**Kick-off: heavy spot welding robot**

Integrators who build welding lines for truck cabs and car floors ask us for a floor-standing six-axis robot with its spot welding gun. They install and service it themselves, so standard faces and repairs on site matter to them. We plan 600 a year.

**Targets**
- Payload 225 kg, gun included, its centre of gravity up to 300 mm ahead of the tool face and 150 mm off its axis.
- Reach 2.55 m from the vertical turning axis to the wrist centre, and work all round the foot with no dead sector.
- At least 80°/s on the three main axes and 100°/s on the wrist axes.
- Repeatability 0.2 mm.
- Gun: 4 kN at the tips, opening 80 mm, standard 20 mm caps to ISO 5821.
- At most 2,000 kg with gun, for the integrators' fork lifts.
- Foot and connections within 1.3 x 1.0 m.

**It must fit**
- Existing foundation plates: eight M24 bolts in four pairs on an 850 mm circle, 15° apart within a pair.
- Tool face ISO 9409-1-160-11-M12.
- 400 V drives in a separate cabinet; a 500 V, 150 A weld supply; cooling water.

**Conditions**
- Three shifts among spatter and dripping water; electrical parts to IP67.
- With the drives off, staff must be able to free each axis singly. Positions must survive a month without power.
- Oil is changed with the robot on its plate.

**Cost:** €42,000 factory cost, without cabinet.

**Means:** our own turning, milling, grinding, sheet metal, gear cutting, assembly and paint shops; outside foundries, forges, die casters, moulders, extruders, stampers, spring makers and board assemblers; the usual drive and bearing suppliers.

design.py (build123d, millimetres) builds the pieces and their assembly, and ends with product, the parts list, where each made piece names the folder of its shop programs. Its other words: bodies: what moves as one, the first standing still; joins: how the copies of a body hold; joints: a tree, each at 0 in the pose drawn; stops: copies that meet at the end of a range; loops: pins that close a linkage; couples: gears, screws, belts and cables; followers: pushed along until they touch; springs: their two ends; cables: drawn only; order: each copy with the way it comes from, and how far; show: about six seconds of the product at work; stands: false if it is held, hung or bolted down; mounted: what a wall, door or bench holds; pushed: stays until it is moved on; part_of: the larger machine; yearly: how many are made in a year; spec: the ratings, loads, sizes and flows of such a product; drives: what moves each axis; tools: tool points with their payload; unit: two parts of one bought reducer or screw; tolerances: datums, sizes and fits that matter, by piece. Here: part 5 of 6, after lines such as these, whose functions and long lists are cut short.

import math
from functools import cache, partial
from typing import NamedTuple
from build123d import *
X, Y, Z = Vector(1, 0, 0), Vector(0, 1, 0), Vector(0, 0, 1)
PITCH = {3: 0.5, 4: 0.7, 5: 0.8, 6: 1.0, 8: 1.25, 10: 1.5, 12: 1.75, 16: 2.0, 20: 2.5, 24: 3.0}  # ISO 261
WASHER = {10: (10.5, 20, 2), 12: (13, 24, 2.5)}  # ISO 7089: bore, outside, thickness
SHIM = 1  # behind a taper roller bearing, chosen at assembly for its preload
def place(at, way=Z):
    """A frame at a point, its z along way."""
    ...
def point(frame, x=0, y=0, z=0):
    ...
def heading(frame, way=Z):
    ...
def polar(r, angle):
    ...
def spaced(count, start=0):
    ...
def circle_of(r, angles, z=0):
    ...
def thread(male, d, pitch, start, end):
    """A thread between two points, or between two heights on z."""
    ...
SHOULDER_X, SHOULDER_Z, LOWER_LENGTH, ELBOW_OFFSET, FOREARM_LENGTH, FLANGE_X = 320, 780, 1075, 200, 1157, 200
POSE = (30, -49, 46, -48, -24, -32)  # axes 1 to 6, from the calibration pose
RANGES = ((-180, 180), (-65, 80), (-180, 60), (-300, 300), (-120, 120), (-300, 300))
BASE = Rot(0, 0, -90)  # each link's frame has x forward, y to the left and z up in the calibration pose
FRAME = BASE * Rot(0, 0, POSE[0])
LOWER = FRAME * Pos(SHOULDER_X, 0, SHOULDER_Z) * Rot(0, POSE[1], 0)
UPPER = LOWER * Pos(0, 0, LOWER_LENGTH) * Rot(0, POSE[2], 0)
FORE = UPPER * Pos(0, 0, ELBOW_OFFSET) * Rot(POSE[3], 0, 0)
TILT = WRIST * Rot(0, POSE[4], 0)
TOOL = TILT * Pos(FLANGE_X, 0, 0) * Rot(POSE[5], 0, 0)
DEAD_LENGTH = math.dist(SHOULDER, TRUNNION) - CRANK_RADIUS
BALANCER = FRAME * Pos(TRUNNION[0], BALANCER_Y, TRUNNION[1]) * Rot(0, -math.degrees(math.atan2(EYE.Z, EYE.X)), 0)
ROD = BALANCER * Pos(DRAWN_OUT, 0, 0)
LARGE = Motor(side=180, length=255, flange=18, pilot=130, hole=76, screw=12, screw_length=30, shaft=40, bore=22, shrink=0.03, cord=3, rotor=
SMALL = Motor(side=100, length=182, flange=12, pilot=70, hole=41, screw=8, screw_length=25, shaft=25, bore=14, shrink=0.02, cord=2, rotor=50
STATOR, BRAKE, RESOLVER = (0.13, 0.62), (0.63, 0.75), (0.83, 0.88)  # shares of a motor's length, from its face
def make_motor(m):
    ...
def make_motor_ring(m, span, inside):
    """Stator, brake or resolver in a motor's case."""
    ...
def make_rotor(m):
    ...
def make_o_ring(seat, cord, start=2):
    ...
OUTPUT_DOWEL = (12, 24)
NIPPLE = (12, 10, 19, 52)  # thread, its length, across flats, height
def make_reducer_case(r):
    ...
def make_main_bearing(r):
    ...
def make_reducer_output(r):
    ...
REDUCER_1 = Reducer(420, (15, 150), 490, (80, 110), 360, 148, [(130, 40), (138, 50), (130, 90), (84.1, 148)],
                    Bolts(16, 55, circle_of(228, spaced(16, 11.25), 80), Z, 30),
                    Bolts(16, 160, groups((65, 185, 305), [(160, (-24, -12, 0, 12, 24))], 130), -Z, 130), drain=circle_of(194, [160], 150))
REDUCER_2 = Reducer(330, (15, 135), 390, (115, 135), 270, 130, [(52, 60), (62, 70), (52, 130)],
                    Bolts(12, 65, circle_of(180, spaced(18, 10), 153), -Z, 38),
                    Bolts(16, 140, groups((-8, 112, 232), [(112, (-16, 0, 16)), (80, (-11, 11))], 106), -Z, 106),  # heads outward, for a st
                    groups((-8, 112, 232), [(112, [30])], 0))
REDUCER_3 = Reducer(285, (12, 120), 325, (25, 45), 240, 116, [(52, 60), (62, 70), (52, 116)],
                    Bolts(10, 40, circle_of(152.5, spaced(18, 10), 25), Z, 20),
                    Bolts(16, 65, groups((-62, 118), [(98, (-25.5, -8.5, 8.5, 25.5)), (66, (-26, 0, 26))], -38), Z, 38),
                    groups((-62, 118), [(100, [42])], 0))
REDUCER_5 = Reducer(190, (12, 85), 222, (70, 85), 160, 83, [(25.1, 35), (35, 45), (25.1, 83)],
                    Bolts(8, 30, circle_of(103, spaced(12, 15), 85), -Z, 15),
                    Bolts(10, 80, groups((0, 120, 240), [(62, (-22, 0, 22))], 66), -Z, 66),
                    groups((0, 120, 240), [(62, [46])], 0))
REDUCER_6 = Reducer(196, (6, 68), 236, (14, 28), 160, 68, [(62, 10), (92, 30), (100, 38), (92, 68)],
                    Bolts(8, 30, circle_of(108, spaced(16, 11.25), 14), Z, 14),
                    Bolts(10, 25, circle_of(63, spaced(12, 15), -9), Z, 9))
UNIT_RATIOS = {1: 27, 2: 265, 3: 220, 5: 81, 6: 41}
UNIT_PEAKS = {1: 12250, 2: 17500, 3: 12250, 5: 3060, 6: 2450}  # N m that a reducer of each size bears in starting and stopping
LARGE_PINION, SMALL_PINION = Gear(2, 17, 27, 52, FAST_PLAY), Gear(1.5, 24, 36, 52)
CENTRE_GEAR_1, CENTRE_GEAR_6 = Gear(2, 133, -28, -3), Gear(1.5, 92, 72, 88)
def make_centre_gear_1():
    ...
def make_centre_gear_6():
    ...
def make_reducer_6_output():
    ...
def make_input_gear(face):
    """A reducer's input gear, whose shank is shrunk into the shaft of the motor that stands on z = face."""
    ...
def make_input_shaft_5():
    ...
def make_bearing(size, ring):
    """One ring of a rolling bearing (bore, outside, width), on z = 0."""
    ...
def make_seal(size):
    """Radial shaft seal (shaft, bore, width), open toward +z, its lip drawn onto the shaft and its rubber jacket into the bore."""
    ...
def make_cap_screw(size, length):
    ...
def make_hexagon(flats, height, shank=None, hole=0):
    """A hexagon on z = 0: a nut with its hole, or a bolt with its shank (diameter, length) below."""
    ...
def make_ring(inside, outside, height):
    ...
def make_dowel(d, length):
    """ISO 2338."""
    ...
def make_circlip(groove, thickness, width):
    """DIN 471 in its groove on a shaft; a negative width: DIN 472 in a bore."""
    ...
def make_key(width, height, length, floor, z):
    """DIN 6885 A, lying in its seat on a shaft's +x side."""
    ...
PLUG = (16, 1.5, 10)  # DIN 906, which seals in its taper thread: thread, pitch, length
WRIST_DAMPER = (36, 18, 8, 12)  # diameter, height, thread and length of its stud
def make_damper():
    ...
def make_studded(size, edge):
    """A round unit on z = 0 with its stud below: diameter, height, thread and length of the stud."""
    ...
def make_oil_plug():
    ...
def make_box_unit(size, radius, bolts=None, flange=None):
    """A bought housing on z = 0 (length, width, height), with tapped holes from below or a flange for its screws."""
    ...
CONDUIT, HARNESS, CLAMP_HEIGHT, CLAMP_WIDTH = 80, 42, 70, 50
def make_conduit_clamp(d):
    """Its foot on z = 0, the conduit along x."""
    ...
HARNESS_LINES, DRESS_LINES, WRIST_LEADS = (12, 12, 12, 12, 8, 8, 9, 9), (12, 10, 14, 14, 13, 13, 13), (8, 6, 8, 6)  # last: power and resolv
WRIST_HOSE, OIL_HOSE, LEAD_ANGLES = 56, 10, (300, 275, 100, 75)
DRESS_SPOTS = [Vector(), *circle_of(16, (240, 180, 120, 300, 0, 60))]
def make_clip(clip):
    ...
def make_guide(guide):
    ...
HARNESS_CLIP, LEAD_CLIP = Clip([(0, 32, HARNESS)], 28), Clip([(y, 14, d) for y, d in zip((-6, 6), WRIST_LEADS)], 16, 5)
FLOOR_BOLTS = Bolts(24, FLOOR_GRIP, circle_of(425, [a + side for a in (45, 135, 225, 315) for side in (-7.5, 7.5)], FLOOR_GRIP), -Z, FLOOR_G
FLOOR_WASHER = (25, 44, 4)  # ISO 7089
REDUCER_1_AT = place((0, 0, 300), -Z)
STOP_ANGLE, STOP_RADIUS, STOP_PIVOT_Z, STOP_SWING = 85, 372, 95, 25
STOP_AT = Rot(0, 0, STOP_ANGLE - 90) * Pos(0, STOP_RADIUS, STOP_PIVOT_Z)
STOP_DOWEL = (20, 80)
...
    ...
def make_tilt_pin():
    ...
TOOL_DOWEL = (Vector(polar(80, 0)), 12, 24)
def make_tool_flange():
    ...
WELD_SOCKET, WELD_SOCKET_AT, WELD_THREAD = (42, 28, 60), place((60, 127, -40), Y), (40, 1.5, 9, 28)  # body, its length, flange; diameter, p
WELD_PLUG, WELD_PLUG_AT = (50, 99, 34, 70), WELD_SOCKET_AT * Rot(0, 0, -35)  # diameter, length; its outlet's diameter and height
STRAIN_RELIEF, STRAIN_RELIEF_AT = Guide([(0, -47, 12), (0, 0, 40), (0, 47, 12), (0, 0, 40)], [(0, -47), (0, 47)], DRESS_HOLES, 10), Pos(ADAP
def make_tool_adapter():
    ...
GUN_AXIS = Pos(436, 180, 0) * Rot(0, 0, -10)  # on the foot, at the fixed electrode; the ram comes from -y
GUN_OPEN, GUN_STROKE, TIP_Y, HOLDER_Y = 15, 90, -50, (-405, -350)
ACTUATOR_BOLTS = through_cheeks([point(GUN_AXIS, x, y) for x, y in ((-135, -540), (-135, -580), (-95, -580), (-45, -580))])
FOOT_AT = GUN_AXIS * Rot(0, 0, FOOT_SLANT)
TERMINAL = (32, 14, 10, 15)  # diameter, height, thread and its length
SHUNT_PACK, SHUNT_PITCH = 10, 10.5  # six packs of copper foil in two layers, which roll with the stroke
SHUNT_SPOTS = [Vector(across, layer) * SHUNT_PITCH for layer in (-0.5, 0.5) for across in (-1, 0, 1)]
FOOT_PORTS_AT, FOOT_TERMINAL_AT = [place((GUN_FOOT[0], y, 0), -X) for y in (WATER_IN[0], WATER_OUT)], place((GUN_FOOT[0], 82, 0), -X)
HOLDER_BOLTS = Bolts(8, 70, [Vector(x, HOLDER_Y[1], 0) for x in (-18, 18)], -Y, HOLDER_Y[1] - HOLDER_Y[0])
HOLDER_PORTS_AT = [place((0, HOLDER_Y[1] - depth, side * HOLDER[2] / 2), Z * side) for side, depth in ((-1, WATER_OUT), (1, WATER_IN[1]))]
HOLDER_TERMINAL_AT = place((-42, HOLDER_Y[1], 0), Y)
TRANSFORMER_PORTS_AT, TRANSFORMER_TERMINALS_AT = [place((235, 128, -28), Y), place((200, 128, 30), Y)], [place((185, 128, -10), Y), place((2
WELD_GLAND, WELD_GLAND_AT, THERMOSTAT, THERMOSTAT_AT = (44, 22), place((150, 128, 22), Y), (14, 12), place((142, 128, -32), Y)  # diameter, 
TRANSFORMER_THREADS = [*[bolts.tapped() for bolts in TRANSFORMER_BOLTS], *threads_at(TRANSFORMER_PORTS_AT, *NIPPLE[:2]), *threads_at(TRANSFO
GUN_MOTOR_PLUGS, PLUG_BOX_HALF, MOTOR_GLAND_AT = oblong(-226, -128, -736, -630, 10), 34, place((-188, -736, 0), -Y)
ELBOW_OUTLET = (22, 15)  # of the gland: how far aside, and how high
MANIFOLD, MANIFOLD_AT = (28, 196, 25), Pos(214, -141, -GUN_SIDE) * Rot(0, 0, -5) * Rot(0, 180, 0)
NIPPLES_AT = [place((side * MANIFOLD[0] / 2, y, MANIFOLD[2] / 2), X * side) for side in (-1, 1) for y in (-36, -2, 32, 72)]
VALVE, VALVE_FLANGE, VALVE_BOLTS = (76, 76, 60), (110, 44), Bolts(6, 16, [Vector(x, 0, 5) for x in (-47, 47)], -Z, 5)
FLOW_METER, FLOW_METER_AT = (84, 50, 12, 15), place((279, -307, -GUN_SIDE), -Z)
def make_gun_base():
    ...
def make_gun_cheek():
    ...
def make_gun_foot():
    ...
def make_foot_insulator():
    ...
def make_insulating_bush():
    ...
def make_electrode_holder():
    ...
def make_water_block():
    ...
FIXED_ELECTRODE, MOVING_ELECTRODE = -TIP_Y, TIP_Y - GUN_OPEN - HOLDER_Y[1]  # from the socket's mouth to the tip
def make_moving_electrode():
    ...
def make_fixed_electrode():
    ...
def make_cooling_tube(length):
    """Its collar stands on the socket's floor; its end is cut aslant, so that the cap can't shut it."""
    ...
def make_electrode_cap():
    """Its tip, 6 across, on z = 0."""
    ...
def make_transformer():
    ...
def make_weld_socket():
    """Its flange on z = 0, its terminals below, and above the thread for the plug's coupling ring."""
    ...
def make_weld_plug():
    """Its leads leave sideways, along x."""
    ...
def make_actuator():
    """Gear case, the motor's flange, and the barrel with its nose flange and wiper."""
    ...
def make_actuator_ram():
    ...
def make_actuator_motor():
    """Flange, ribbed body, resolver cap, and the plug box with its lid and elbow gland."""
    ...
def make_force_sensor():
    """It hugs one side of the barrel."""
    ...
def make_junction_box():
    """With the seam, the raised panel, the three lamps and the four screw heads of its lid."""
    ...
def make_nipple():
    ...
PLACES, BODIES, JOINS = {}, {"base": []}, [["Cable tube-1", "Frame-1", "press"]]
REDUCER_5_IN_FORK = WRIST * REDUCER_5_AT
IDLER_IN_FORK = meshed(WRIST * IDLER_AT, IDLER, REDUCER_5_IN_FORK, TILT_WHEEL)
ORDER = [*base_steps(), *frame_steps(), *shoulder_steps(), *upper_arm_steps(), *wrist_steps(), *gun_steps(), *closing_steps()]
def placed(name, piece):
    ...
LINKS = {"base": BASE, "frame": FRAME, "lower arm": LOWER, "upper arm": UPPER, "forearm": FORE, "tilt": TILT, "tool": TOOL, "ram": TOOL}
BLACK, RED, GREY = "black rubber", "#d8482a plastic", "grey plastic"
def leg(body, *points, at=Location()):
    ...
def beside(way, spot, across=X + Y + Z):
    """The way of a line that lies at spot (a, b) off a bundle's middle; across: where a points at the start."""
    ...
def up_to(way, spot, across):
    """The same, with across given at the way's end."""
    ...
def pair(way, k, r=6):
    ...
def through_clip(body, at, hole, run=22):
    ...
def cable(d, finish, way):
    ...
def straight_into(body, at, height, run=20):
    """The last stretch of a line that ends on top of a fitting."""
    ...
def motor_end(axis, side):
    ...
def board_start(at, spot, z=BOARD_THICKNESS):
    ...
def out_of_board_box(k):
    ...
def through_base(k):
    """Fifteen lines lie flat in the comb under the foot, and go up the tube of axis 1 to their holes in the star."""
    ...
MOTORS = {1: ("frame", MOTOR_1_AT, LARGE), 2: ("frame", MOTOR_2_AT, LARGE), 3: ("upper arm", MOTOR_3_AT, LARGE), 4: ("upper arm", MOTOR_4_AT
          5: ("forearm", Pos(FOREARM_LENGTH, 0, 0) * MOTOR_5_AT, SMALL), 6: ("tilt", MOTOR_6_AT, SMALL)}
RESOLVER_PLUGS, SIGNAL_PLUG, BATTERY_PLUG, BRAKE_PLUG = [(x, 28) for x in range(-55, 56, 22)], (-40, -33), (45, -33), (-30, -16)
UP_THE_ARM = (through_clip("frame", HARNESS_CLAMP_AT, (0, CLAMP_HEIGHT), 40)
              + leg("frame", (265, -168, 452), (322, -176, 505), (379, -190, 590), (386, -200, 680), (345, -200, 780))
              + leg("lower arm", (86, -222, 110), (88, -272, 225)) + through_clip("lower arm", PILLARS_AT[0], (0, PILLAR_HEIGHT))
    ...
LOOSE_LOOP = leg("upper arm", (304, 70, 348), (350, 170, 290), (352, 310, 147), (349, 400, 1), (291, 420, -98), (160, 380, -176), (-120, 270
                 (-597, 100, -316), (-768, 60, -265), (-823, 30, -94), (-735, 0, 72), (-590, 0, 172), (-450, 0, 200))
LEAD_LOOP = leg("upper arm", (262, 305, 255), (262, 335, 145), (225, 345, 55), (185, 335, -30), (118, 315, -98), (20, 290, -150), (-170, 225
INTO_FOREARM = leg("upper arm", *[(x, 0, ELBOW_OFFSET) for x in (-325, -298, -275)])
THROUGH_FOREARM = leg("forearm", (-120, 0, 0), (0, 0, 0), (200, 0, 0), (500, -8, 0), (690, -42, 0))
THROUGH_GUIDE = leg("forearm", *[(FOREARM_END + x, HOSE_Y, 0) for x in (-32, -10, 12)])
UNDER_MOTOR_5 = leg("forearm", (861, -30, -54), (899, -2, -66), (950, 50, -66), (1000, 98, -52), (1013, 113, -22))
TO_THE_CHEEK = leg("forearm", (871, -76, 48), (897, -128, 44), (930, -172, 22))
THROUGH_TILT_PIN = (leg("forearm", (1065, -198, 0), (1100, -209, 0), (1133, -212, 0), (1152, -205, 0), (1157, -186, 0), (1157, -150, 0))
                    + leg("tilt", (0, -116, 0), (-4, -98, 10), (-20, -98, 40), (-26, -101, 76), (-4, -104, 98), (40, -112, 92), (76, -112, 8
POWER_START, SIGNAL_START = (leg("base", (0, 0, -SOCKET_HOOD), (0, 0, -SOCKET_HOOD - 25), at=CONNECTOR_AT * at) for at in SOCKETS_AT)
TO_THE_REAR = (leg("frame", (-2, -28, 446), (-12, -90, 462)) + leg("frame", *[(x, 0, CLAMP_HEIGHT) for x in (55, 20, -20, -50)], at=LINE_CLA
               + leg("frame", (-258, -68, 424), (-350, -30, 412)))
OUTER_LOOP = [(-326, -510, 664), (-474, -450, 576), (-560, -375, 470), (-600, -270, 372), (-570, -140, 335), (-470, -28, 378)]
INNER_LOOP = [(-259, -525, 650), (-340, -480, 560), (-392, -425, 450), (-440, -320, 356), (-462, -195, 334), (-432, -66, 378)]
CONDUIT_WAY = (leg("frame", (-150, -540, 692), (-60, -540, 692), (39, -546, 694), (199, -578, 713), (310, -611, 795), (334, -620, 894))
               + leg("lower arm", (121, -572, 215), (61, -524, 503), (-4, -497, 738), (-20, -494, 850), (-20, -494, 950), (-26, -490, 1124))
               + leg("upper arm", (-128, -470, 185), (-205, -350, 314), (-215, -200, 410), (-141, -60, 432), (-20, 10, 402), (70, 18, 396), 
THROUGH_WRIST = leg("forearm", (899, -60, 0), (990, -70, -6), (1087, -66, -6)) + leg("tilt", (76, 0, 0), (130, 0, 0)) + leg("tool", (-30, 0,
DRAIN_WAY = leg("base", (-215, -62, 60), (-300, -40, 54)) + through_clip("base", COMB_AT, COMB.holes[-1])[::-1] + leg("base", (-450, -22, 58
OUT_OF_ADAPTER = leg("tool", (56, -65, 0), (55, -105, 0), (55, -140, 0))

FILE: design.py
def to_motor(axis, k):
    """The way of a motor's power (k = 0) or resolver (k = 1) cable, from the deck of the frame."""
    if axis == 1:
        return pair(leg("frame", (22, -12, 520), (32, 0, 620), (5, 60, 705), (-45, 115, 700)), k)
    if axis == 2:
        return pair(leg("frame", (15, -30, 520), (5, -8, 650), (10, 110, 750), (70, 300, 780), (190, 470, 780), (290, 505, 780)), k)
    number = 2 * (axis - 3) + k
    way = beside(UP_THE_ARM, polar(14, 45 * number)) + leg("upper arm", *[(10 + 10 * number, y, 345) for y in (0, 40)])  # flat under the conduit
    if axis == 3:
        return way + pair(leg("upper arm", (55, 115, 350), (180, 150, 300), (232, 170, 180), (205, 240, 75), (125, 290, 28), (40, 285, 10)), k)
    if axis == 4:
        return way + pair(leg("upper arm", (65, 125, 365), (195, 180, 335), (290, 205, 220), (318, 215, 105), (275, 230, 56), (232, 262, 105), (205, 288, 156)), k)
    out = Vector(polar(1, LEAD_ANGLES[number - 4]))
    way += leg("upper arm", (60 + 6 * number, 110, 352 + 2 * number), (185, 215, 330 + 4 * number)) + beside(LEAD_LOOP, out * 9) + up_to(LOOSE_LOOP[7:] + INTO_FOREARM, out * 44, heading(UPPER, Y))[:-3]
    way += [(body, p + Vector(0, out.X, out.Y) * r) for stretch, r in ((INTO_FOREARM + THROUGH_FOREARM, 32), (THROUGH_GUIDE, 40)) for body, p in stretch]
    if axis == 5:
        return way + pair(UNDER_MOTOR_5, k, 4)
    return (way + pair(TO_THE_CHEEK, k, 4) + through_clip("forearm", Pos(FOREARM_LENGTH, 0, 0) * CHEEK_CLIP_AT, LEAD_CLIP.holes[k]) + pair(THROUGH_TILT_PIN, k, 4)
            + through_clip("tilt", TILT_CLIP_AT, LEAD_CLIP.holes[k], 14) + pair(leg("tilt", (88, -48, 150), (62, -8, 190)), k, 4))


def harness():
    """Power and brake cores from the power socket, resolver cables from the measurement board; last, the oil hose of axis 1."""
    cables = []
    for axis in MOTORS:
        start = POWER_START + through_base(axis - 1) + leg("frame", (45, -40, 432)) * (axis > 2)
        cables.append(cable(HARNESS_LINES[axis - 1], RED, start + to_motor(axis, 0) + motor_end(axis, 1)))
        start = board_start(MEASURE_BOARD_AT, RESOLVER_PLUGS[axis - 1]) + out_of_board_box(axis - 1) + leg("frame", (112, -55, 455))
        cables.append(cable(RESOLVER_CABLE, BLACK, start + to_motor(axis, 1) + motor_end(axis, -1)))
    for k, start, end in ((6, SIGNAL_START, board_start(MEASURE_BOARD_AT, SIGNAL_PLUG)), (7, POWER_START, board_start(BRAKE_BOARD_AT, BRAKE_PLUG, 0))):
        cables.append(cable(BOARD_CABLE, BLACK, start + through_base(k) + leg("frame", (35, -35, 450), (100, -55, 400 + 12 * k)) + out_of_board_box(k)[::-1] + end[::-1]))
    return [*cables, cable(HARNESS, BLACK, UP_THE_ARM),
            cable(4, RED, board_start(MEASURE_BOARD_AT, BATTERY_PLUG) + straight_into("frame", BOARD_COVER_AT * BATTERY_AT, BATTERY[2], 40)),
            cable(6, "#9acd32 plastic", POWER_START + leg("base", (-615, 40, 97)) + straight_into("base", CONNECTOR_AT * EARTH_AT, EARTH[1], 50)),
            cable(OIL_HOSE, GREY, straight_into("base", REDUCER_1_AT * Pos(REDUCER_1.drain[0]), NIPPLE[3], 14)[::-1] + DRAIN_WAY
                  + straight_into("base", CONNECTOR_AT * DRAIN_AT * Rot(180, 0, 0), NIPPLE[1]))]


def from_coupling(k):
    return straight_into("base", MEDIA_AT * place(GLANDS[k], -Z), SHEET + GLAND_NUT + 3, 50)[::-1]


def dress_pack():
    """Gun servo power with its brake pair, gun signals, cooling water out and back and three weld cores, each from its coupling on the base."""
    ends = [
        leg("tool", (52, -220, -20), (25, -371, -30), (12, -470, -28), (24, -512, -18), (52, -518, -5))
        + straight_into("tool", GUN_AXIS * MOTOR_GLAND_AT * place(Z * ELBOW_OUTLET[1], -X), ELBOW_OUTLET[0]),
        leg("tool", (50, -185, -50), (48, -180, -115), (48, -120, -128), (48, -83, -126)),
        leg("tool", (48, -190, -40), (45, -255, -100), (80, -296, -116), (118, -296, -112)),
        leg("tool", (52, -212, -55), (45, -330, -95), (68, -440, -105), (140, -472, -110), (226, -455, -110), (266, -385, -105), (272, -348, -100)),
    ]
    ends = [beside(OUT_OF_ADAPTER, polar(11, 90 * k), heading(TOOL, X)) + end for k, end in enumerate(ends)]
    ends += [leg("tool", (62, spot.X + 22, spot.Y - 10)) + straight_into("tool", WELD_SOCKET_AT * place(pole, -Z), WELD_SOCKET[1])
             for spot, pole in zip(DRESS_SPOTS[4:], circle_of(9, (120, 0, 240)))]
    cables = [cable(CONDUIT, "black plastic", CONDUIT_WAY), cable(WRIST_HOSE, "#6b5a5c rubber", THROUGH_FOREARM[3:] + THROUGH_GUIDE + THROUGH_WRIST),
              cable(6, BLACK, from_coupling(0) + leg("base", (-600, -150, 125), (-590, 0, 118)) + POWER_START[::-1])]  # the gun's brake pair, on to the brake board
    for k, (d, finish, spot, end) in enumerate(zip(DRESS_LINES, (BLACK, BLACK, RED, BLACK, BLACK, RED, BLACK), DRESS_SPOTS, ends)):
        loop = [Vector(a) + (Vector(b) - Vector(a)) * k / (len(ends) - 1) for a, b in zip(OUTER_LOOP, INNER_LOOP)]
        close, off = spot * 7 / 8, Vector(0, spot.X, spot.Y)
        way = from_coupling(k) + through_base(len(HARNESS_LINES) + k) + beside(TO_THE_REAR, close) + leg("frame", *loop[::-1]) + beside(CONDUIT_WAY, spot * 1.3)
        way += up_to(LOOSE_LOOP + INTO_FOREARM, spot * 2, heading(UPPER, Y))[:-3] + [(body, p + off) for body, p in INTO_FOREARM]
        way += beside(THROUGH_FOREARM + THROUGH_GUIDE + THROUGH_WRIST, close, heading(FORE, Y)) + leg("tool", *[off + X * x for x in (8, 20, 34)])
        cables.append(cable(d, finish, way + end))
    return cables


def gun_lines():
    """Weld current, signals, and the water's round: stop valve, block, transformer, foot, holder, block, second valve, block, flow meter."""
    on_gun = partial(leg, "tool")
    block = [straight_into("tool", MANIFOLD_AT * at, NIPPLE[3], 12) for at in NIPPLES_AT]
    coil = [straight_into("tool", at, NIPPLE[3]) for at in TRANSFORMER_PORTS_AT]
    foot = [straight_into("tool", FOOT_AT * at, NIPPLE[3]) for at in FOOT_PORTS_AT]
    holder = [straight_into("ram", GUN_AXIS * at, NIPPLE[3]) for at in HOLDER_PORTS_AT]
    poles = [straight_into("tool", at, TERMINAL[1], 16)[::-1] for at in TRANSFORMER_TERMINALS_AT]
    weld_lead = leg("tool", *[(x, 0, WELD_PLUG[3] - drop) for x, drop in ((WELD_PLUG[0] / 2 + 3, 0), (62, 0), (95, 13))], at=WELD_PLUG_AT) + straight_into("tool", WELD_GLAND_AT, WELD_GLAND[1], 6)
    shunt = poles[1] + on_gun((243, -40), (262, -2), (300, 12), (336, -8), (349, -50), (345, -92)) + straight_into("ram", GUN_AXIS * HOLDER_TERMINAL_AT, TERMINAL[1])
    return [
        *[cable(DRESS_LINES[-1], BLACK, beside(weld_lead, polar(8, a))) for a in spaced(3)],
        cable(5, BLACK, on_gun((75, 47, -125), (78, 100, -122), (100, 150, -98), (130, 178, -58)) + straight_into("tool", THERMOSTAT_AT, THERMOSTAT[1])),  # to the transformer's thermostat
        cable(24, "copper", poles[0] + on_gun((178, 200, -28), (186, 250, -32), (212, 274, -12)) + straight_into("tool", FOOT_AT * FOOT_TERMINAL_AT, TERMINAL[1])),
        *[cable(SHUNT_PACK, "copper", beside(shunt, spot, heading(TOOL))) for spot in SHUNT_SPOTS],
        cable(10, GREY, on_gun((48, -83, -140), (45, -200, -135), (40, -330, -115), (60, -440, -95), (125, -465, -70), (160, -470, -34))),  # gun resolver and force sensor
        cable(5, BLACK, on_gun((91, 20, -128), (150, 45, -135), (210, 58, -122))),  # to the two valves and the flow meter
        cable(5, BLACK, on_gun((70, -83, -135), (85, -200, -150), (140, -275, -148), (156, -296, -130))),
        cable(5, BLACK, on_gun((80, -83, -140), (110, -150, -160), (200, -250, -168), (262, -295, -140), (275, -305, -120))),
        cable(14, BLACK, on_gun((150, -258, -112), (128, -215, -122), (122, -160, -122), (124, -137, -101)) + block[5]),
        cable(16, "#27354a rubber", block[1][::-1] + on_gun((335, -110, -108), (322, 0, -118), (312, 90, -112), (275, 175, -100), (242, 218, -62)) + coil[0]),
        cable(10, BLACK, coil[1][::-1] + on_gun((212, 252, 34), (198, 298, 32), (158, 302, 22), (142, 266, 12), (170, 242, 3)) + foot[0]),
        cable(10, BLACK, foot[1][::-1] + on_gun((168, 216, 16), (158, 214, 52), (184, 204, 84), (232, 160, 92), (300, 20, 90), (335, -120, 120), (358, -185, 128)) + holder[1]),
        cable(10, RED, holder[0][::-1] + on_gun((362, -185, -132), (352, -110, -135), (335, -95, -100)) + block[2]),
        cable(10, BLACK, block[6][::-1] + on_gun((126, -98, -100), (124, -70, -124), (135, 20, -116), (185, 125, -104), (222, 122, -100), (228, 96, -100))),
        cable(14, BLACK, on_gun((230, 20, -110), (195, -15, -118), (140, -25, -105)) + block[7]),
        cable(14, BLACK, block[3][::-1] + on_gun((325, -95, -130), (300, -205, -140), (235, -268, -150), (165, -250, -150), (124, -204, -138), (122, -174, -102)) + block[4]),
        cable(14, BLACK, block[0][::-1] + on_gun((325, -215, -98), (303, -272, -100))),
    ]


# ---------------------------------------------------------------- pieces, joints and drives

IRON, LIGHT_CASTING, ALUMINIUM, SHEET_STEEL = "ductile iron", "aluminium A356", "aluminium 6061-T6", "mild steel S235"
C45, GEAR_STEEL, BRONZE, ORANGE = "steel C45", "case-hardening steel 16MnCr5", "phosphor bronze", "#f2621c paint"
LARGE_MOTOR = "AC servo motor 400 V 5.5 kW, 35 Nm, up to 4000 rpm, with resolver, PTC and 24 V spring brake of 48 Nm"
SMALL_MOTOR = "AC servo motor 400 V 2 kW, 7.5 Nm at stall, up to 5000 rpm, with resolver, PTC and 24 V spring brake of 8 Nm"
REDUCERS = {axis: f"{'hollow ' * (axis in (1, 6))}cycloidal reducer {ratio}:1, {UNIT_PEAKS[axis]} Nm at peak, with main bearings and seals" for axis, ratio in UNIT_RATIOS.items()}
GUN_DRIVE = "servo gun actuator 400 V 1.5 kW, 5 kN, stroke 110, with roller screw, resolver, brake and insulated ram"
WATER_TUBE = "electrode cooling tube 8 x 0.5 with collar, for a shank of {}"
ROD_EYE = "rod end 50 with spherical bearing, M45 x 1.5"


def made(material, finish, **more):
    return {"material": material, "finish": finish, **more}


def bought(name, grams, finish="steel", material="steel", **more):
    return {"bought": name, "grams": grams, "finish": finish, "material": material, **more}


def stud(size):
    return [thread(True, size[2], PITCH[size[2]], 0, -size[3])]


def tapped_for(groups_of_bolts):
    return [each for bolts in groups_of_bolts for each in bolts.tapped().threads()]


MADE = {
    "Base": made(IRON, ORANGE),
    "Connector plate": made(SHEET_STEEL, ORANGE),
    "Media plate": made(ALUMINIUM, "dark grey paint"),  # not magnetic: each weld core passes through a hole of its own
    "Stop pin": made("alloy steel 42CrMo4", "zinc steel"),
    "Cam ring": made("aluminium 6063-T6", "aluminium"),
    "Cam bracket": made(SHEET_STEEL, "zinc steel"),
    "Cable tube": made(C45, "steel"),
    "Large pinion": made(GEAR_STEEL, "steel"),
    "Small pinion": made(GEAR_STEEL, "steel"),
    "Motor flange": made(IRON, ORANGE),
    "Shoulder pin": made(C45, ORANGE),
    "Trunnion pin": made(C45, ORANGE),
    "Board cover": made(SHEET_STEEL, ORANGE),
    "Board gasket": made("rubber NBR", "black rubber"),
    "Button guard": made(SHEET_STEEL, ORANGE),
    "Measurement board": made("FR4", "green plastic"),
    "Brake board": made("FR4", "green plastic"),
    "Lower arm": made(IRON, ORANGE),
    "Crank pin": made(C45, "steel"),
    "Sync plate": made(SHEET_STEEL, "zinc steel"),
    "Balancer shell": made(IRON, ORANGE),
    "Balancer cover": made(C45, ORANGE),
    "Guide tube": made(C45, "steel"),
    "Guide bush": made(BRONZE, "bronze"),
    "Guide ring": made(BRONZE, "bronze"),
    "Piston": made(C45, "steel", threads=[thread(False, *PISTON_THREAD[:2], PISTON[0][1], PISTON_FACE + 42)]),
    "Piston rod": made(C45, "chrome", threads=[thread(True, *PISTON_THREAD), thread(False, *EYE_THREAD)]),
    "Outer spring": made("spring steel", "black paint"),
    "Inner spring": made("spring steel", "black paint"),
    "Core spring": made("spring steel", "black paint"),
    "Arm housing": made(IRON, ORANGE),
    "Gear cover": made(LIGHT_CASTING, ORANGE),
    "Forearm shaft": made(C45, "steel"),
    "Forearm wheel": made(GEAR_STEEL, "steel"),
    "Wheel spacer": made(C45, "steel"),
    "Lay shaft": made(GEAR_STEEL, "steel"),
    "Lay wheel": made(GEAR_STEEL, "steel"),
    "Eccentric sleeve": made(C45, "steel"),
    "Forearm": made(IRON, ORANGE),
    "Forearm hatch": made(SHEET_STEEL, ORANGE),
    "Fork": made(IRON, ORANGE),
    "Cable cover": made(LIGHT_CASTING, ORANGE),
    "Cheek cover": made(ALUMINIUM, ORANGE),
    "Idler": made(GEAR_STEEL, "steel"),
    "Idler axle": made(C45, "steel"),
    "Tilt wheel": made(GEAR_STEEL, "steel"),
    "Tilt housing": made(IRON, ORANGE),
    "Tilt pin": made(C45, "steel"),
    "Tool flange": made(C45, ORANGE),
    "Tool adapter": made(LIGHT_CASTING, ORANGE),
    "Gun base": made(ALUMINIUM, "black paint"),
    "Gun cheek": made(ALUMINIUM, "#e9e6df paint"),
    "Gun foot": made("copper", "nickel"),
    "Moving electrode": made("copper", "nickel"),
    "Foot insulator": made("phenolic laminate", "#7a5230 plastic"),
    "Electrode holder": made("copper", "nickel"),
    "Water block": made("brass C360", "brass"),
    "Long tube cover": made(SHEET_STEEL, "#33373a paint"),
    "Short tube cover": made(SHEET_STEEL, "#33373a paint"),
    "Frame": made(IRON, ORANGE),
}
BOUGHT = {
    "Large motor": bought(LARGE_MOTOR, 8200, ORANGE, "aluminium"),
    "Large stator": bought(LARGE_MOTOR, 7900, "copper"),
    "Large brake": bought(LARGE_MOTOR, 2600),
    "Large resolver": bought(LARGE_MOTOR, 400),
    "Large rotor": bought(LARGE_MOTOR, 7900),
    "Large O-ring": bought("O-ring 125 x 3", 4, "black rubber", "rubber NBR"),
    "Small motor": bought(SMALL_MOTOR, 2500, "black paint", "aluminium"),
    "Small stator": bought(SMALL_MOTOR, 1250, "copper"),
    "Small brake": bought(SMALL_MOTOR, 700),
    "Small resolver": bought(SMALL_MOTOR, 200),
    "Small rotor": bought(SMALL_MOTOR, 1300),
    "Small O-ring": bought("O-ring 66 x 2", 1, "black rubber", "rubber NBR"),
    "Reducer 1 case": bought(REDUCERS[1], 38000, "blackened steel", threads=REDUCER_1.drain_holes().threads()),
    "Reducer 1 bearing": bought(REDUCERS[1], 4000),
    "Reducer 1 output": bought(REDUCERS[1], 68000),
    "Reducer 1 input": bought(REDUCERS[1], 11000),
    "Reducer 2 case": bought(REDUCERS[2], 24000, ORANGE),
    "Reducer 2 bearing": bought(REDUCERS[2], 2800),
    "Reducer 2 output": bought(REDUCERS[2], 39000),
    "Reducer 2 input": bought(REDUCERS[2], 1600),
    "Reducer 3 case": bought(REDUCERS[3], 14000, ORANGE),
    "Reducer 3 bearing": bought(REDUCERS[3], 1800),
    "Reducer 3 output": bought(REDUCERS[3], 28000, threads=REDUCER_3.output_bolts.tapped().threads()),
    "Reducer 3 input": bought(REDUCERS[3], 1500),
    "Reducer 5 case": bought(REDUCERS[5], 4500, ORANGE),
    "Reducer 5 bearing": bought(REDUCERS[5], 600),
    "Reducer 5 output": bought(REDUCERS[5], 9000),
    "Reducer 5 input": bought(REDUCERS[5], 400),
    "Reducer 6 case": bought(REDUCERS[6], 4800, ORANGE),
    "Reducer 6 bearing": bought(REDUCERS[6], 500),
    "Reducer 6 output": bought(REDUCERS[6], 6500, threads=REDUCER_6.output_bolts.tapped().threads()),
    "Reducer 6 input": bought(REDUCERS[6], 2200),
    "Shoulder bearing outer ring": bought("sealed spherical roller bearing BS2-2211-2RS, 55 x 100 x 31, greased", 500),
    "Shoulder bearing inner ring": bought("sealed spherical roller bearing BS2-2211-2RS, 55 x 100 x 31, greased", 500),
    "Trunnion bearing outer ring": bought("sealed spherical roller bearing BS2-2208-2RS, 40 x 80 x 28, greased", 290),
    "Trunnion bearing inner ring": bought("sealed spherical roller bearing BS2-2208-2RS, 40 x 80 x 28, greased", 290),
    "Front bearing outer ring": bought("taper roller bearing 32924, 120 x 165 x 29", 900),
    "Front bearing inner ring": bought("taper roller bearing 32924, 120 x 165 x 29", 900),
    "Rear bearing outer ring": bought("taper roller bearing 32922, 110 x 150 x 25", 620),
    "Rear bearing inner ring": bought("taper roller bearing 32922, 110 x 150 x 25", 620),
    "Lay bearing outer ring": bought("taper roller bearing 30205, 25 x 52 x 16", 80),
    "Lay bearing inner ring": bought("taper roller bearing 30205, 25 x 52 x 16", 80),
    "Tilt bearing outer ring": bought("taper roller bearing 32013, 65 x 100 x 23", 310),
    "Tilt bearing inner ring": bought("taper roller bearing 32013, 65 x 100 x 23", 310),
    "Idler bearing outer ring": bought("ball bearing 6204 C2, 20 x 47 x 14", 55),
    "Idler bearing inner ring": bought("ball bearing 6204 C2, 20 x 47 x 14", 55),
    "Rod end": bought(ROD_EYE, 3200, threads=[thread(True, *EYE_THREAD[:2], (-ROD_END_LENGTH, 0, 0), (-60, 0, 0))]),
    "Rod end ball": bought(ROD_EYE, 650),
    "Front seal": bought("radial shaft seal 170 x 190 x 15", 110, "black rubber", "rubber NBR"),
    "Rear seal": bought("radial shaft seal 95 x 120 x 12", 60, "black rubber", "rubber NBR"),
    "Tilt seal": bought("radial shaft seal 65 x 85 x 10", 30, "black rubber", "rubber NBR"),
    "Head seal": bought("radial shaft seal 80 x 100 x 7", 30, "black rubber", "rubber NBR"),
    "Sleeve seal": bought("radial shaft seal 70 x 85 x 8", 20, "black rubber", "rubber NBR"),
    "Lock nut": bought("self-locking shaft nut M100 x 2", 700, threads=[thread(False, *NUT_THREAD[:2], 0, NUT[1])]),
    "Wheel key": bought("parallel key DIN 6885-3 A 28 x 10 x 45", 86),
    "Lay key": bought("parallel key DIN 6885 A 10 x 8 x 22", 12),
    "Rod nut": bought("slotted lock nut KM 9, M45 x 1.5", 120, threads=[thread(False, *EYE_THREAD[:2], 0, ROD_NUT[1])]),
    "Retaining ring": bought("circlip DIN 471 85 x 3", 36, "blackened steel", "spring steel", flexible=True),
    "Axle circlip": bought("circlip DIN 471 20 x 1.2", 1.3, "blackened steel", "spring steel", flexible=True),
    "Idler circlip": bought("circlip DIN 472 47 x 1.75", 6, "blackened steel", "spring steel", flexible=True),
    "Lay shim": bought("shim ring 45 x 52 x 1", 4),
    "Tilt shim": bought("shim ring 90 x 100 x 1", 12),
    "Sealing washer": bought("bonded seal for M4, 7 outside, 1.25 over its rubber lip", 0.3, "black rubber", "rubber NBR"),
    "Tube O-ring": bought("O-ring 78 x 3", 2, "black rubber", "rubber NBR"),
    "Oil plug": bought("taper screw plug DIN 906 M16 x 1.5", 11, "zinc steel", threads=[thread(True, *PLUG[:2], 0, -PLUG[2])]),
    "Damper": bought("polyurethane buffer block 76 x 36 x 36, 95 Shore A, on a steel plate", 200, "black rubber", "polyurethane"),
    "Wrist damper": bought("polyurethane buffer 36 x 18 with M8 stud", 40, "black rubber", "polyurethane", threads=stud(WRIST_DAMPER)),
    "Stop bumper": bought("rubber buffer sleeve 43.5 x 84 x 62", 290, "black rubber", "rubber"),
    "Button cap": bought("sealing cap for a push button, hole 14", 1, "black rubber", "silicone", flexible=True),
    "Grommet": bought("split cable entry grommet 60, for 6 cables of 6 and 2 of 9", 100, "black rubber", "rubber EPDM"),
    "Socket": bought("heavy-duty panel socket 24 B, 690 V 40 A a pole, keyed, with flange gasket and potted rear hood, IP67", 620, "grey paint", "aluminium"),
    "Earth terminal": bought("earth screw M6 with lug and toothed washer", 12, "brass", "brass", threads=stud(EARTH)),
    "Coupling": bought("bulkhead coupling M25 x 1.5, sealed on both sides, IP67", 120, "nickel", "brass", threads=[thread(True, GLAND[0], 1.5, 0, -SHEET - GLAND_NUT - 3)]),
    "Coupling nut": bought("lock nut M25 x 1.5", 18, "nickel", "brass", threads=[thread(False, GLAND[0], 1.5, 0, GLAND_NUT)]),
    "Harness clamp": bought("conduit holder for corrugated conduit NW 36", 260, "black plastic", "PA6"),
    "Conduit clamp": bought("conduit holder for corrugated conduit NW 70", 380, "black plastic", "PA6"),
    "Harness clip": bought("split holder for corrugated conduit NW 36, with foot", 70, "black plastic", "PA6"),
    "Harness pillar": bought("split holder for corrugated conduit NW 36, on a pillar with M10 insert", 120, "black plastic", "PA6", threads=PILLAR_THREAD.threads()),
    "Lead clip": bought("split clamp for two cables, 8 and 6, with foot", 16, "black plastic", "PA6"),
    "Cable comb": bought("split strain relief block with inserts for 16 lines of 8 to 14", 280, "black plastic", "PA6"),
    "Cable star": bought("split cable star with inserts for 15 lines of 8 to 14", 90, "black plastic", "PA6"),
    "Hood guide": bought("split cable star with 7 sliding and 4 gripping inserts", 110, "black plastic", "PA6"),
    "Wrist guide": bought("split sliding guide for conduit NW 48, 112 outside, with 4 gripping inserts", 150, "black plastic", "PA6"),
    "Strain relief": bought("split cable star with inserts for 7 lines of 10 to 14", 60, "black plastic", "PA6"),
    "Battery": bought("battery pack 8.4 V 4 Ah NiMH with fuse", 330, "blue plastic", "ABS", threads=BATTERY_BOLTS.tapped().threads()),
    "Transformer": bought("welding transformer MFDC 500 V 90 kVA with rectifier and thermostat", 22000, "dark grey paint", threads=[each for holes in TRANSFORMER_THREADS for each in holes.threads()]),
    "Shunt terminal": bought("terminal screw M10 with the shunt's silvered copper shoe, 32 across", 110, "copper", "copper", threads=stud(TERMINAL)),
    "Fixed electrode": bought(f"water-cooled electrode shank ISO 1089 A 20, {FIXED_ELECTRODE} to the tip, CuCrZr", 100, "nickel", "copper"),
    "Moving cooling tube": bought(WATER_TUBE.format(MOVING_ELECTRODE), 32, "brass", "brass"),
    "Fixed cooling tube": bought(WATER_TUBE.format(FIXED_ELECTRODE), 8, "brass", "brass"),
    "Electrode cap": bought("electrode cap ISO 5821 B 20 x 22, CuCrZr", 36, "copper", "copper"),
    "Actuator": bought(GUN_DRIVE, 7500, "#e9e6df paint", "aluminium", threads=tapped_for(bolts.to(GUN_AXIS.inverse()) for bolts in ACTUATOR_BOLTS)),
    "Actuator ram": bought(GUN_DRIVE, 2400, "chrome", threads=tapped_for([HOLDER_BOLTS])),
    "Actuator motor": bought(GUN_DRIVE, 7000, "#33373a paint"),
    "Force sensor": bought(GUN_DRIVE, 120, "#33373a paint", "aluminium"),
    "Junction box": bought("signal junction box 24 V IP67", 600, "#b8bcc4 paint", "aluminium"),
    "Weld socket": bought("weld power panel socket, 2 poles and earth, 600 V 150 A, crimped to 35 mm2, IP67", 320, "black plastic", "PA6", threads=[thread(True, *WELD_THREAD)]),
    "Weld plug": bought("weld power angle plug with coupling ring, 2 poles and earth, 600 V 150 A, IP67", 380, "black plastic", "PA6", threads=[thread(False, *WELD_THREAD)]),
    "Water valve": bought("cooling water stop valve, solenoid 24 V 8 W, 10 bar", 900, "stainless steel", "stainless steel"),
    "Flow meter": bought("cooling water flow meter 24 V, 12 l/min", 400, "black plastic", "PA6", threads=stud(FLOW_METER)),
    "Hose nipple": bought("self-sealing quick coupling M12 for a hose", 75, "nickel", "brass", threads=[thread(True, NIPPLE[0], PITCH[NIPPLE[0]], 0, -NIPPLE[1])]),
    "Insulating bush": bought("flanged insulating bush for M10, glass-epoxy, 10.2 x 14 x 49", 9, "#7a5230 plastic", "phenolic laminate"),
    "Floor bolt": bought("hexagon screw M24 8.8, into the foundation", 540, "zinc steel", hosted=True, threads=[thread(True, FLOOR_BOLTS.size, 3, -25, -FLOOR_BOLTS.length)]),
    "Floor washer": {"bought": "ISO7089 M24", "finish": "zinc steel"},
    "Stop dowel": {"bought": "ISO2338 20x80"},
    "Tool dowel": {"bought": "ISO2338 12x24"},
    "Output dowel": {"bought": "ISO2338 12x24"},
    **{f"M{size} washer": {"bought": f"ISO7089 M{size}", "finish": "zinc steel"} for size in WASHER},
    "Dowel 8x20": {"bought": "ISO2338 8x20"},
    "Standoff": {"bought": "STANDOFF M3x14"},
    **{name: {"bought": "ISO4762 " + name.split()[0], "finish": "zinc steel"} for name in PLACES if name.endswith(" screw")},
}


def hinge(name, on, moves, frame, way=Z, **more):
    return {"name": name, "type": "hinge", "on": on, "moves": moves, "at": list(frame.position), "axis": list(heading(frame, way)), **more}


def mesh(follower, driver, between):
    """Each of follower and driver: its joint, its gear and its frame."""
    sense = -round(heading(follower[2]).dot(heading(driver[2])))
    return {"follows": follower[0], "drive": driver[0], "ratio": sense * driver[1].teeth / follower[1].teeth, "between": between}


AXES = [("base", "frame", FRAME, Z), ("frame", "lower arm", LOWER, Y), ("lower arm", "upper arm", UPPER, Y),
        ("upper arm", "forearm", FORE, X), ("forearm", "tilt", TILT, Y), ("tilt", "tool", TOOL, X)]
ROTORS = {axis: LINKS[body] * at for axis, (body, at, _) in MOTORS.items()}
CENTRE_1, CENTRE_6 = ("centre gear 1", CENTRE_GEAR_1, FRAME * REDUCER_1_AT), ("centre gear 6", CENTRE_GEAR_6, TILT * REDUCER_6_AT)
INPUT_5, IDLER_5 = ("input 5", TILT_WHEEL, REDUCER_5_IN_FORK), ("idler", IDLER, IDLER_IN_FORK)
RATIOS = {1: UNIT_RATIOS[1] * CENTRE_GEAR_1.teeth / LARGE_PINION.teeth, 2: UNIT_RATIOS[2], 3: UNIT_RATIOS[3],
          4: FOREARM_WHEEL.teeth / LAY_PINION.teeth * LAY_WHEEL.teeth / LARGE_PINION.teeth,
          5: UNIT_RATIOS[5] * TILT_WHEEL.teeth / SMALL_PINION.teeth, 6: UNIT_RATIOS[6] * CENTRE_GEAR_6.teeth / SMALL_PINION.teeth}
SPEEDS = (100, 90, 90, 150, 120, 190)
TORQUES = {LARGE: (35, 85), SMALL: (7.5, 19)}  # at stall and at peak, N m
EFFICIENCY = (0.8, 0.85, 0.85, 0.95, 0.8, 0.8)
MOTOR_NUMBERS = {1: "Large {}-1", 2: "Large {}-2", 3: "Large {}-3", 4: "Large {}-4", 5: "Small {}-2", 6: "Small {}-1"}


def drive(axis):
    rated, peak = (round(torque * RATIOS[axis] * EFFICIENCY[axis - 1], -1) for torque in TORQUES[MOTORS[axis][2]])
    return {"joint": f"axis {axis}", "by": [MOTOR_NUMBERS[axis].format(part) for part in ("stator", "rotor")],
            "rated": rated, "peak": min(peak, UNIT_PEAKS.get(axis, peak)), "speed": SPEEDS[axis - 1], "brake": True}


def spring(name):
    ends = (("rod", point(ROD, PISTON_FACE)), ("balancer", point(BALANCER, SHELL_FLOOR)))
    return {"copy": name, "from": [ends[0][0], list(ends[0][1])], "to": [ends[1][0], list(ends[1][1])]}


def weld(*angles):
    """Move to a spot, close the gun, open it."""
    return [{"move": {f"axis {k + 1}": angle - POSE[k] for k, angle in enumerate(angles)}, "seconds": 1.3},
            {"move": {"gun": GUN_OPEN}, "seconds": 0.25}, {"move": {"gun": -50}, "seconds": 0.3}]


if __name__ == "__main__":
    assembly = Compound(children=[
        *placed("Base", make_base()),  # Base
        *placed("Connector plate", make_connector_plate()),  # Connector plate
        *placed("Media plate", make_media_plate()),  # Media plate
        *placed("Stop pin", make_stop_pin()),  # Stop pin
        *placed("Cam ring", make_cam_ring()),  # Cam ring
        *placed("Cam bracket", make_cam_bracket()),  # Cam bracket
        *placed("Cable tube", make_cable_tube()),  # Cable tube
        *placed("Large pinion", make_large_pinion()),  # Large pinion

        *placed("Small pinion", make_small_pinion()),  # Small pinion
        *placed("Motor flange", make_motor_flange()),  # Motor flange
        *placed("Shoulder pin", make_shoulder_pin()),  # Shoulder pin
        *placed("Trunnion pin", make_trunnion_pin()),  # Trunnion pin
        *placed("Board cover", make_board_cover()),  # Board cover
        *placed("Board gasket", make_board_gasket()),  # Board gasket
        *placed("Button guard", make_button_guard()),  # Button guard
        *placed("Measurement board", make_measurement_board()),  # Measurement board
        *placed("Brake board", make_brake_board()),  # Brake board
        *placed("Lower arm", make_lower_arm()),  # Lower arm
        *placed("Crank pin", make_crank_pin()),  # Crank pin
        *placed("Sync plate", make_sync_plate()),  # Sync plate
        *placed("Balancer shell", make_balancer_shell()),  # Balancer shell
        *placed("Balancer cover", make_balancer_cover()),  # Balancer cover
        *placed("Guide tube", make_guide_tube()),  # Guide tube
        *placed("Guide bush", make_guide_bush()),  # Guide bush
        *placed("Guide ring", make_guide_ring()),  # Guide ring
        *placed("Piston", make_piston()),  # Piston
        *placed("Piston rod", make_piston_rod()),  # Piston rod
        *placed("Outer spring", make_outer_spring()),  # Outer spring
        *placed("Inner spring", make_inner_spring()),  # Inner spring
        *placed("Core spring", make_core_spring()),  # Core spring
        *placed("Arm housing", make_arm_housing()),  # Arm housing
        *placed("Gear cover", make_gear_cover()),  # Gear cover
        *placed("Forearm shaft", make_forearm_shaft()),  # Forearm shaft
        *placed("Forearm wheel", make_forearm_wheel()),  # Forearm wheel
        *placed("Wheel spacer", make_wheel_spacer()),  # Wheel spacer
        *placed("Lay shaft", make_lay_shaft()),  # Lay shaft
        *placed("Lay wheel", make_lay_wheel()),  # Lay wheel
        *placed("Eccentric sleeve", make_eccentric_sleeve()),  # Eccentric sleeve
        *placed("Forearm", make_forearm()),  # Forearm
        *placed("Forearm hatch", make_forearm_hatch()),  # Forearm hatch
        *placed("Fork", make_fork()),  # Fork
        *placed("Cable cover", make_cable_cover()),  # Cable cover
        *placed("Cheek cover", make_cheek_cover()),  # Cheek cover
        *placed("Idler", make_idler()),  # Idler
        *placed("Idler axle", make_idler_axle()),  # Idler axle
        *placed("Tilt wheel", make_tilt_wheel()),  # Tilt wheel
        *placed("Tilt housing", make_tilt_housing()),  # Tilt housing
        *placed("Tilt pin", make_tilt_pin()),  # Tilt pin
        *placed("Tool flange", make_tool_flange()),  # Tool flange
        *placed("Tool adapter", make_tool_adapter()),  # Tool adapter
        *placed("Gun base", make_gun_base()),  # Gun base
        *placed("Gun cheek", make_gun_cheek()),  # Gun cheek
        *placed("Gun foot", make_gun_foot()),  # Gun foot
        *placed("Moving electrode", make_moving_electrode()),  # Moving electrode
        *placed("Foot insulator", make_foot_insulator()),  # Foot insulator
        *placed("Electrode holder", make_electrode_holder()),  # Electrode holder
        *placed("Water block", make_water_block()),  # Water block
        *placed("Long tube cover", make_long_tube_cover()),  # Long tube cover
        *placed("Short tube cover", make_short_tube_cover()),  # Short tube cover
        *placed("Frame", make_frame()),  # Frame
        *placed("Large motor", make_motor(LARGE)),  # Large motor
        *placed("Large stator", make_motor_ring(LARGE, STATOR, LARGE.rotor + 1)),  # Large stator
        *placed("Large brake", make_motor_ring(LARGE, BRAKE, LARGE.shaft + 9)),  # Large brake
        *placed("Large resolver", make_motor_ring(LARGE, RESOLVER, LARGE.shaft + 1)),  # Large resolver
        *placed("Large rotor", make_rotor(LARGE)),  # Large rotor
        *placed("Large O-ring", make_o_ring(LARGE.pilot, LARGE.cord)),  # Large O-ring
        *placed("Small motor", make_motor(SMALL)),  # Small motor
        *placed("Small stator", make_motor_ring(SMALL, STATOR, SMALL.rotor + 1)),  # Small stator
        *placed("Small brake", make_motor_ring(SMALL, BRAKE, SMALL.shaft + 9)),  # Small brake
        *placed("Small resolver", make_motor_ring(SMALL, RESOLVER, SMALL.shaft + 1)),  # Small resolver
        *placed("Small rotor", make_rotor(SMALL)),  # Small rotor
        *placed("Small O-ring", make_o_ring(SMALL.pilot, SMALL.cord)),  # Small O-ring
        *placed("Reducer 1 case", make_reducer_case(REDUCER_1)),  # Reducer 1 case
        *placed("Reducer 1 bearing", make_main_bearing(REDUCER_1)),  # Reducer 1 bearing
        *placed("Reducer 1 output", make_reducer_output(REDUCER_1)),  # Reducer 1 output
        *placed("Reducer 1 input", make_centre_gear_1()),  # Reducer 1 input
        *placed("Reducer 2 case", make_reducer_case(REDUCER_2)),  # Reducer 2 case
        *placed("Reducer 2 bearing", make_main_bearing(REDUCER_2)),  # Reducer 2 bearing
        *placed("Reducer 2 output", make_reducer_output(REDUCER_2)),  # Reducer 2 output
        *placed("Reducer 2 input", make_input_gear(MOTOR_2_Y - REDUCER_2_Y)),  # Reducer 2 input
        *placed("Reducer 3 case", make_reducer_case(REDUCER_3)),  # Reducer 3 case
        *placed("Reducer 3 bearing", make_main_bearing(REDUCER_3)),  # Reducer 3 bearing
        *placed("Reducer 3 output", make_reducer_output(REDUCER_3)),  # Reducer 3 output
        *placed("Reducer 3 input", make_input_gear(MOTOR_3_Y - REDUCER_3_Y)),  # Reducer 3 input
        *placed("Reducer 5 case", make_reducer_case(REDUCER_5)),  # Reducer 5 case
        *placed("Reducer 5 bearing", make_main_bearing(REDUCER_5)),  # Reducer 5 bearing
        *placed("Reducer 5 output", make_reducer_output(REDUCER_5)),  # Reducer 5 output
        *placed("Reducer 5 input", make_input_shaft_5()),  # Reducer 5 input
        *placed("Reducer 6 case", make_reducer_case(REDUCER_6)),  # Reducer 6 case
        *placed("Reducer 6 bearing", make_main_bearing(REDUCER_6)),  # Reducer 6 bearing
        *placed("Reducer 6 output", make_reducer_6_output()),  # Reducer 6 output
        *placed("Reducer 6 input", make_centre_gear_6()),  # Reducer 6 input
        *placed("Shoulder bearing outer ring", make_bearing(SHOULDER_BEARING, "outer")),  # Shoulder bearing outer ring
        *placed("Shoulder bearing inner ring", make_bearing(SHOULDER_BEARING, "inner")),  # Shoulder bearing inner ring
        *placed("Trunnion bearing outer ring", make_bearing(TRUNNION_BEARING, "outer")),  # Trunnion bearing outer ring
        *placed("Trunnion bearing inner ring", make_bearing(TRUNNION_BEARING, "inner")),  # Trunnion bearing inner ring
        *placed("Front bearing outer ring", make_bearing(FRONT_BEARING, "outer")),  # Front bearing outer ring
        *placed("Front bearing inner ring", make_bearing(FRONT_BEARING, "inner")),  # Front bearing inner ring
        *placed("Rear bearing outer ring", make_bearing(REAR_BEARING, "outer")),  # Rear bearing outer ring
        *placed("Rear bearing inner ring", make_bearing(REAR_BEARING, "inner")),  # Rear bearing inner ring
        *placed("Lay bearing outer ring", make_bearing(LAY_BEARING, "outer")),  # Lay bearing outer ring
        *placed("Lay bearing inner ring", make_bearing(LAY_BEARING, "inner")),  # Lay bearing inner ring
        *placed("Tilt bearing outer ring", make_bearing(TILT_BEARING, "outer")),  # Tilt bearing outer ring
        *placed("Tilt bearing inner ring", make_bearing(TILT_BEARING, "inner")),  # Tilt bearing inner ring
        *placed("Idler bearing outer ring", make_bearing(IDLER_BEARING, "outer")),  # Idler bearing outer ring
        *placed("Idler bearing inner ring", make_bearing(IDLER_BEARING, "inner")),  # Idler bearing inner ring
        *placed("Rod end", make_rod_end()),  # Rod end
        *placed("Rod end ball", make_rod_end_ball()),  # Rod end ball
        *placed("Front seal", make_seal(FRONT_SEAL)),  # Front seal
        *placed("Rear seal", make_seal(REAR_SEAL)),  # Rear seal
        *placed("Tilt seal", make_seal(TILT_SEAL)),  # Tilt seal
        *placed("Head seal", make_seal(HEAD_SEAL)),  # Head seal
        *placed("Sleeve seal", make_seal(SLEEVE_SEAL)),  # Sleeve seal
        *placed("Lock nut", make_ring(NUT_THREAD[0], *NUT)),  # Lock nut
        *placed("Wheel key", make_key(*WHEEL_KEY)),  # Wheel key
        *placed("Lay key", make_key(*LAY_KEY)),  # Lay key
        *placed("Rod nut", make_ring(EYE_THREAD[0], *ROD_NUT)),  # Rod nut
        *placed("Retaining ring", make_circlip(RING_GROOVE, 3, 7)),  # Retaining ring
        *placed("Axle circlip", make_circlip(AXLE_GROOVE, 1.2, 2.6)),  # Axle circlip
        *placed("Idler circlip", make_circlip(IDLER_GROOVE, 1.75, -4.4)),  # Idler circlip
        *placed("Lay shim", make_ring(LAY_RELIEF[0], LAY_BEARING[1] - 0.2, SHIM)),  # Lay shim
        *placed("Tilt shim", make_ring(TILT_RELIEF[0], TILT_BEARING[1] - 0.2, SHIM)),  # Tilt shim
        *placed("Sealing washer", make_ring(*SEALING_WASHER)),  # Sealing washer
        *placed("Tube O-ring", make_o_ring(*TUBE_O_RING)),  # Tube O-ring
        *placed("Oil plug", make_oil_plug()),  # Oil plug
        *placed("Damper", make_damper()),  # Damper
        *placed("Wrist damper", make_studded(WRIST_DAMPER, 3)),  # Wrist damper
        *placed("Stop bumper", make_ring(*BUMPER)),  # Stop bumper
        *placed("Button cap", make_button_cap()),  # Button cap
        *placed("Grommet", make_grommet()),  # Grommet
        *placed("Socket", make_socket()),  # Socket
        *placed("Earth terminal", make_studded(EARTH, 1)),  # Earth terminal
        *placed("Coupling", make_gland()),  # Coupling
        *placed("Coupling nut", make_hexagon(GLAND[1], GLAND_NUT, hole=GLAND[0])),  # Coupling nut
        *placed("Harness clamp", make_conduit_clamp(HARNESS)),  # Harness clamp
        *placed("Conduit clamp", make_conduit_clamp(CONDUIT)),  # Conduit clamp
        *placed("Harness clip", make_clip(HARNESS_CLIP)),  # Harness clip
        *placed("Harness pillar", make_pillar()),  # Harness pillar
        *placed("Lead clip", make_clip(LEAD_CLIP)),  # Lead clip
        *placed("Cable comb", make_clip(COMB)),  # Cable comb
        *placed("Cable star", make_guide(STAR)),  # Cable star
        *placed("Hood guide", make_guide(HOOD_GUIDE)),  # Hood guide
        *placed("Wrist guide", make_wrist_guide()),  # Wrist guide
        *placed("Strain relief", make_guide(STRAIN_RELIEF)),  # Strain relief
        *placed("Battery", make_box_unit(BATTERY, 6, BATTERY_BOLTS)),  # Battery
        *placed("Transformer", make_transformer()),  # Transformer
        *placed("Shunt terminal", make_studded(TERMINAL, 2)),  # Shunt terminal
        *placed("Fixed electrode", make_fixed_electrode()),  # Fixed electrode
        *placed("Moving cooling tube", make_cooling_tube(MOVING_ELECTRODE)),  # Moving cooling tube
        *placed("Fixed cooling tube", make_cooling_tube(FIXED_ELECTRODE)),  # Fixed cooling tube
        *placed("Electrode cap", make_electrode_cap()),  # Electrode cap
        *placed("Actuator", make_actuator()),  # Actuator
        *placed("Actuator ram", make_actuator_ram()),  # Actuator ram
        *placed("Actuator motor", make_actuator_motor()),  # Actuator motor
        *placed("Force sensor", make_force_sensor()),  # Force sensor
        *placed("Junction box", make_junction_box()),  # Junction box
        *placed("Weld socket", make_weld_socket()),  # Weld socket
        *placed("Weld plug", make_weld_plug()),  # Weld plug
        *placed("Water valve", make_box_unit(VALVE, 5, VALVE_BOLTS, VALVE_FLANGE)),  # Water valve
        *placed("Flow meter", make_studded(FLOW_METER, 5)),  # Flow meter
        *placed("Hose nipple", make_nipple()),  # Hose nipple
        *placed("Floor bolt", make_hexagon(36, 15, FLOOR_BOLTS[:2])),  # Floor bolt
        *placed("Floor washer", make_ring(*FLOOR_WASHER)),  # Floor washer
        *placed("Stop dowel", make_dowel(*STOP_DOWEL)),  # Stop dowel
        *placed("Tool dowel", make_dowel(*TOOL_DOWEL[1:])),  # Tool dowel
        *placed("Output dowel", make_dowel(*OUTPUT_DOWEL)),  # Output dowel
        *placed("Insulating bush", make_insulating_bush()),  # Insulating bush
        *placed("M10 washer", make_ring(*WASHER[10])),  # M10 washer
        *placed("M12 washer", make_ring(*WASHER[12])),  # M12 washer
        *placed("Dowel 8x20", make_dowel(*DOWEL)),  # Dowel 8x20
        *placed("Standoff", make_ring(3, *STANDOFF)),  # Standoff
        *placed("M3x8 screw", make_cap_screw(3, 8)),  # M3x8 screw
        *placed("M4x10 screw", make_cap_screw(4, 10)),  # M4x10 screw
        *placed("M4x12 screw", make_cap_screw(4, 12)),  # M4x12 screw
        *placed("M6x12 screw", make_cap_screw(6, 12)),  # M6x12 screw
        *placed("M6x16 screw", make_cap_screw(6, 16)),  # M6x16 screw
        *placed("M6x20 screw", make_cap_screw(6, 20)),  # M6x20 screw
        *placed("M6x25 screw", make_cap_screw(6, 25)),  # M6x25 screw
        *placed("M6x40 screw", make_cap_screw(6, 40)),  # M6x40 screw
        *placed("M8x20 screw", make_cap_screw(8, 20)),  # M8x20 screw
        *placed("M8x25 screw", make_cap_screw(8, 25)),  # M8x25 screw
        *placed("M8x30 screw", make_cap_screw(8, 30)),  # M8x30 screw
        *placed("M8x35 screw", make_cap_screw(8, 35)),  # M8x35 screw
        *placed("M8x70 screw", make_cap_screw(8, 70)),  # M8x70 screw
        *placed("M10x25 screw", make_cap_screw(10, 25)),  # M10x25 screw
        *placed("M10x35 screw", make_cap_screw(10, 35)),  # M10x35 screw
        *placed("M10x40 screw", make_cap_screw(10, 40)),  # M10x40 screw
        *placed("M10x45 screw", make_cap_screw(10, 45)),  # M10x45 screw
        *placed("M10x70 screw", make_cap_screw(10, 70)),  # M10x70 screw
        *placed("M10x80 screw", make_cap_screw(10, 80)),  # M10x80 screw
        *placed("M12x20 screw", make_cap_screw(12, 20)),  # M12x20 screw
        *placed("M12x30 screw", make_cap_screw(12, 30)),  # M12x30 screw
        *placed("M12x40 screw", make_cap_screw(12, 40)),  # M12x40 screw
        *placed("M12x45 screw", make_cap_screw(12, 45)),  # M12x45 screw
        *placed("M12x65 screw", make_cap_screw(12, 65)),  # M12x65 screw
        *placed("M16x55 screw", make_cap_screw(16, 55)),  # M16x55 screw
        *placed("M16x65 screw", make_cap_screw(16, 65)),  # M16x65 screw
        *placed("M16x140 screw", make_cap_screw(16, 140)),  # M16x140 screw
        *placed("M16x160 screw", make_cap_screw(16, 160)),  # M16x160 screw
    ])

product = {
    "name": "Six-axis heavy-load robot with spot welding gun",
    "yearly": 600,
    "pieces": {**{name: {"folder": name.lower().replace(" ", "_"), **piece} for name, piece in MADE.items()}, **BOUGHT},
    "bodies": BODIES,
    "joins": JOINS,
    "joints": [
        *[hinge(f"axis {k + 1}", *axis, range=[end - POSE[k] for end in RANGES[k]]) for k, axis in enumerate(AXES)],
        *[hinge(f"rotor {axis}", MOTORS[axis][0], f"rotor {axis}", at) for axis, at in ROTORS.items()],
        *[hinge(name, on, name, at) for on, (name, _, at) in (("frame", CENTRE_1), ("forearm", INPUT_5), ("forearm", IDLER_5), ("tilt", CENTRE_6))],
        hinge("lay shaft", "upper arm", "lay shaft", LAY_AT),
        hinge("balancer", "frame", "balancer", BALANCER, Y),
        {**hinge("rod", "balancer", "rod", BALANCER, X), "type": "slide"},
        {**hinge("gun", "tool", "ram", TOOL * GUN_AXIS, Y, range=[GUN_OPEN - GUN_STROKE, GUN_OPEN]), "type": "slide"},
        hinge("stop pin", "base", "stop pin", BASE * STOP_AT, Y, range=[-STOP_SWING, STOP_SWING]),
    ],
    "stops": [{"joint": "gun", "at": GUN_OPEN, "between": ["Electrode cap-1", "Electrode cap-2"]},
              {"joint": "gun", "at": GUN_OPEN - GUN_STROKE, "between": ["Actuator ram-1", "Actuator-1"]},
              *[{"joint": "stop pin", "at": end, "between": ["Stop pin-1", "Base-1"]} for end in (-STOP_SWING, STOP_SWING)]],
    "followers": [{"joint": "stop pin", "between": ["Stop bumper-1", "Frame-1"], "pushed": True}],
    "loops": [{"between": ["rod", "lower arm"], "at": list(point(ROD, DEAD_LENGTH)), "axis": list(heading(ROD, Y))}],
    "couples": [
        *[{"follows": follower, "drive": f"axis {axis}", "ratio": UNIT_RATIOS[axis], "between": [f"Reducer {axis} input-1", f"Reducer {axis} output-1"], "unit": True}
          for axis, follower in ((1, "centre gear 1"), (2, "rotor 2"), (3, "rotor 3"), (5, "input 5"), (6, "centre gear 6"))],
        mesh(("rotor 1", LARGE_PINION, ROTORS[1]), CENTRE_1, ["Large pinion-1", "Reducer 1 input-1"]),
        mesh(("lay shaft", LAY_PINION, LAY_AT), ("axis 4", FOREARM_WHEEL, FORE * ALONG_X), ["Lay shaft-1", "Forearm wheel-1"]),
        mesh(("rotor 4", LARGE_PINION, ROTORS[4]), ("lay shaft", LAY_WHEEL, LAY_AT), ["Large pinion-2", "Lay wheel-1"]),
        mesh(IDLER_5, INPUT_5, ["Idler-1", "Tilt wheel-1"]),
        mesh(("rotor 5", SMALL_PINION, ROTORS[5]), IDLER_5, ["Small pinion-2", "Idler-1"]),
        mesh(("rotor 6", SMALL_PINION, ROTORS[6]), CENTRE_6, ["Small pinion-1", "Reducer 6 input-1"]),
    ],
    "springs": [spring(f"{which.capitalize()} spring-1") for which in SPRINGS],
    "drives": [*[drive(axis) for axis in MOTORS], {"joint": "gun", "by": ["Actuator-1", "Actuator ram-1"], "rated": 5000, "peak": 8000, "speed": 250, "brake": True}],
    "tools": [{"on": "Tool flange-1", "at": list(TOOL.position), "payload_kg": 225}],  # the gun's own weight counts toward it
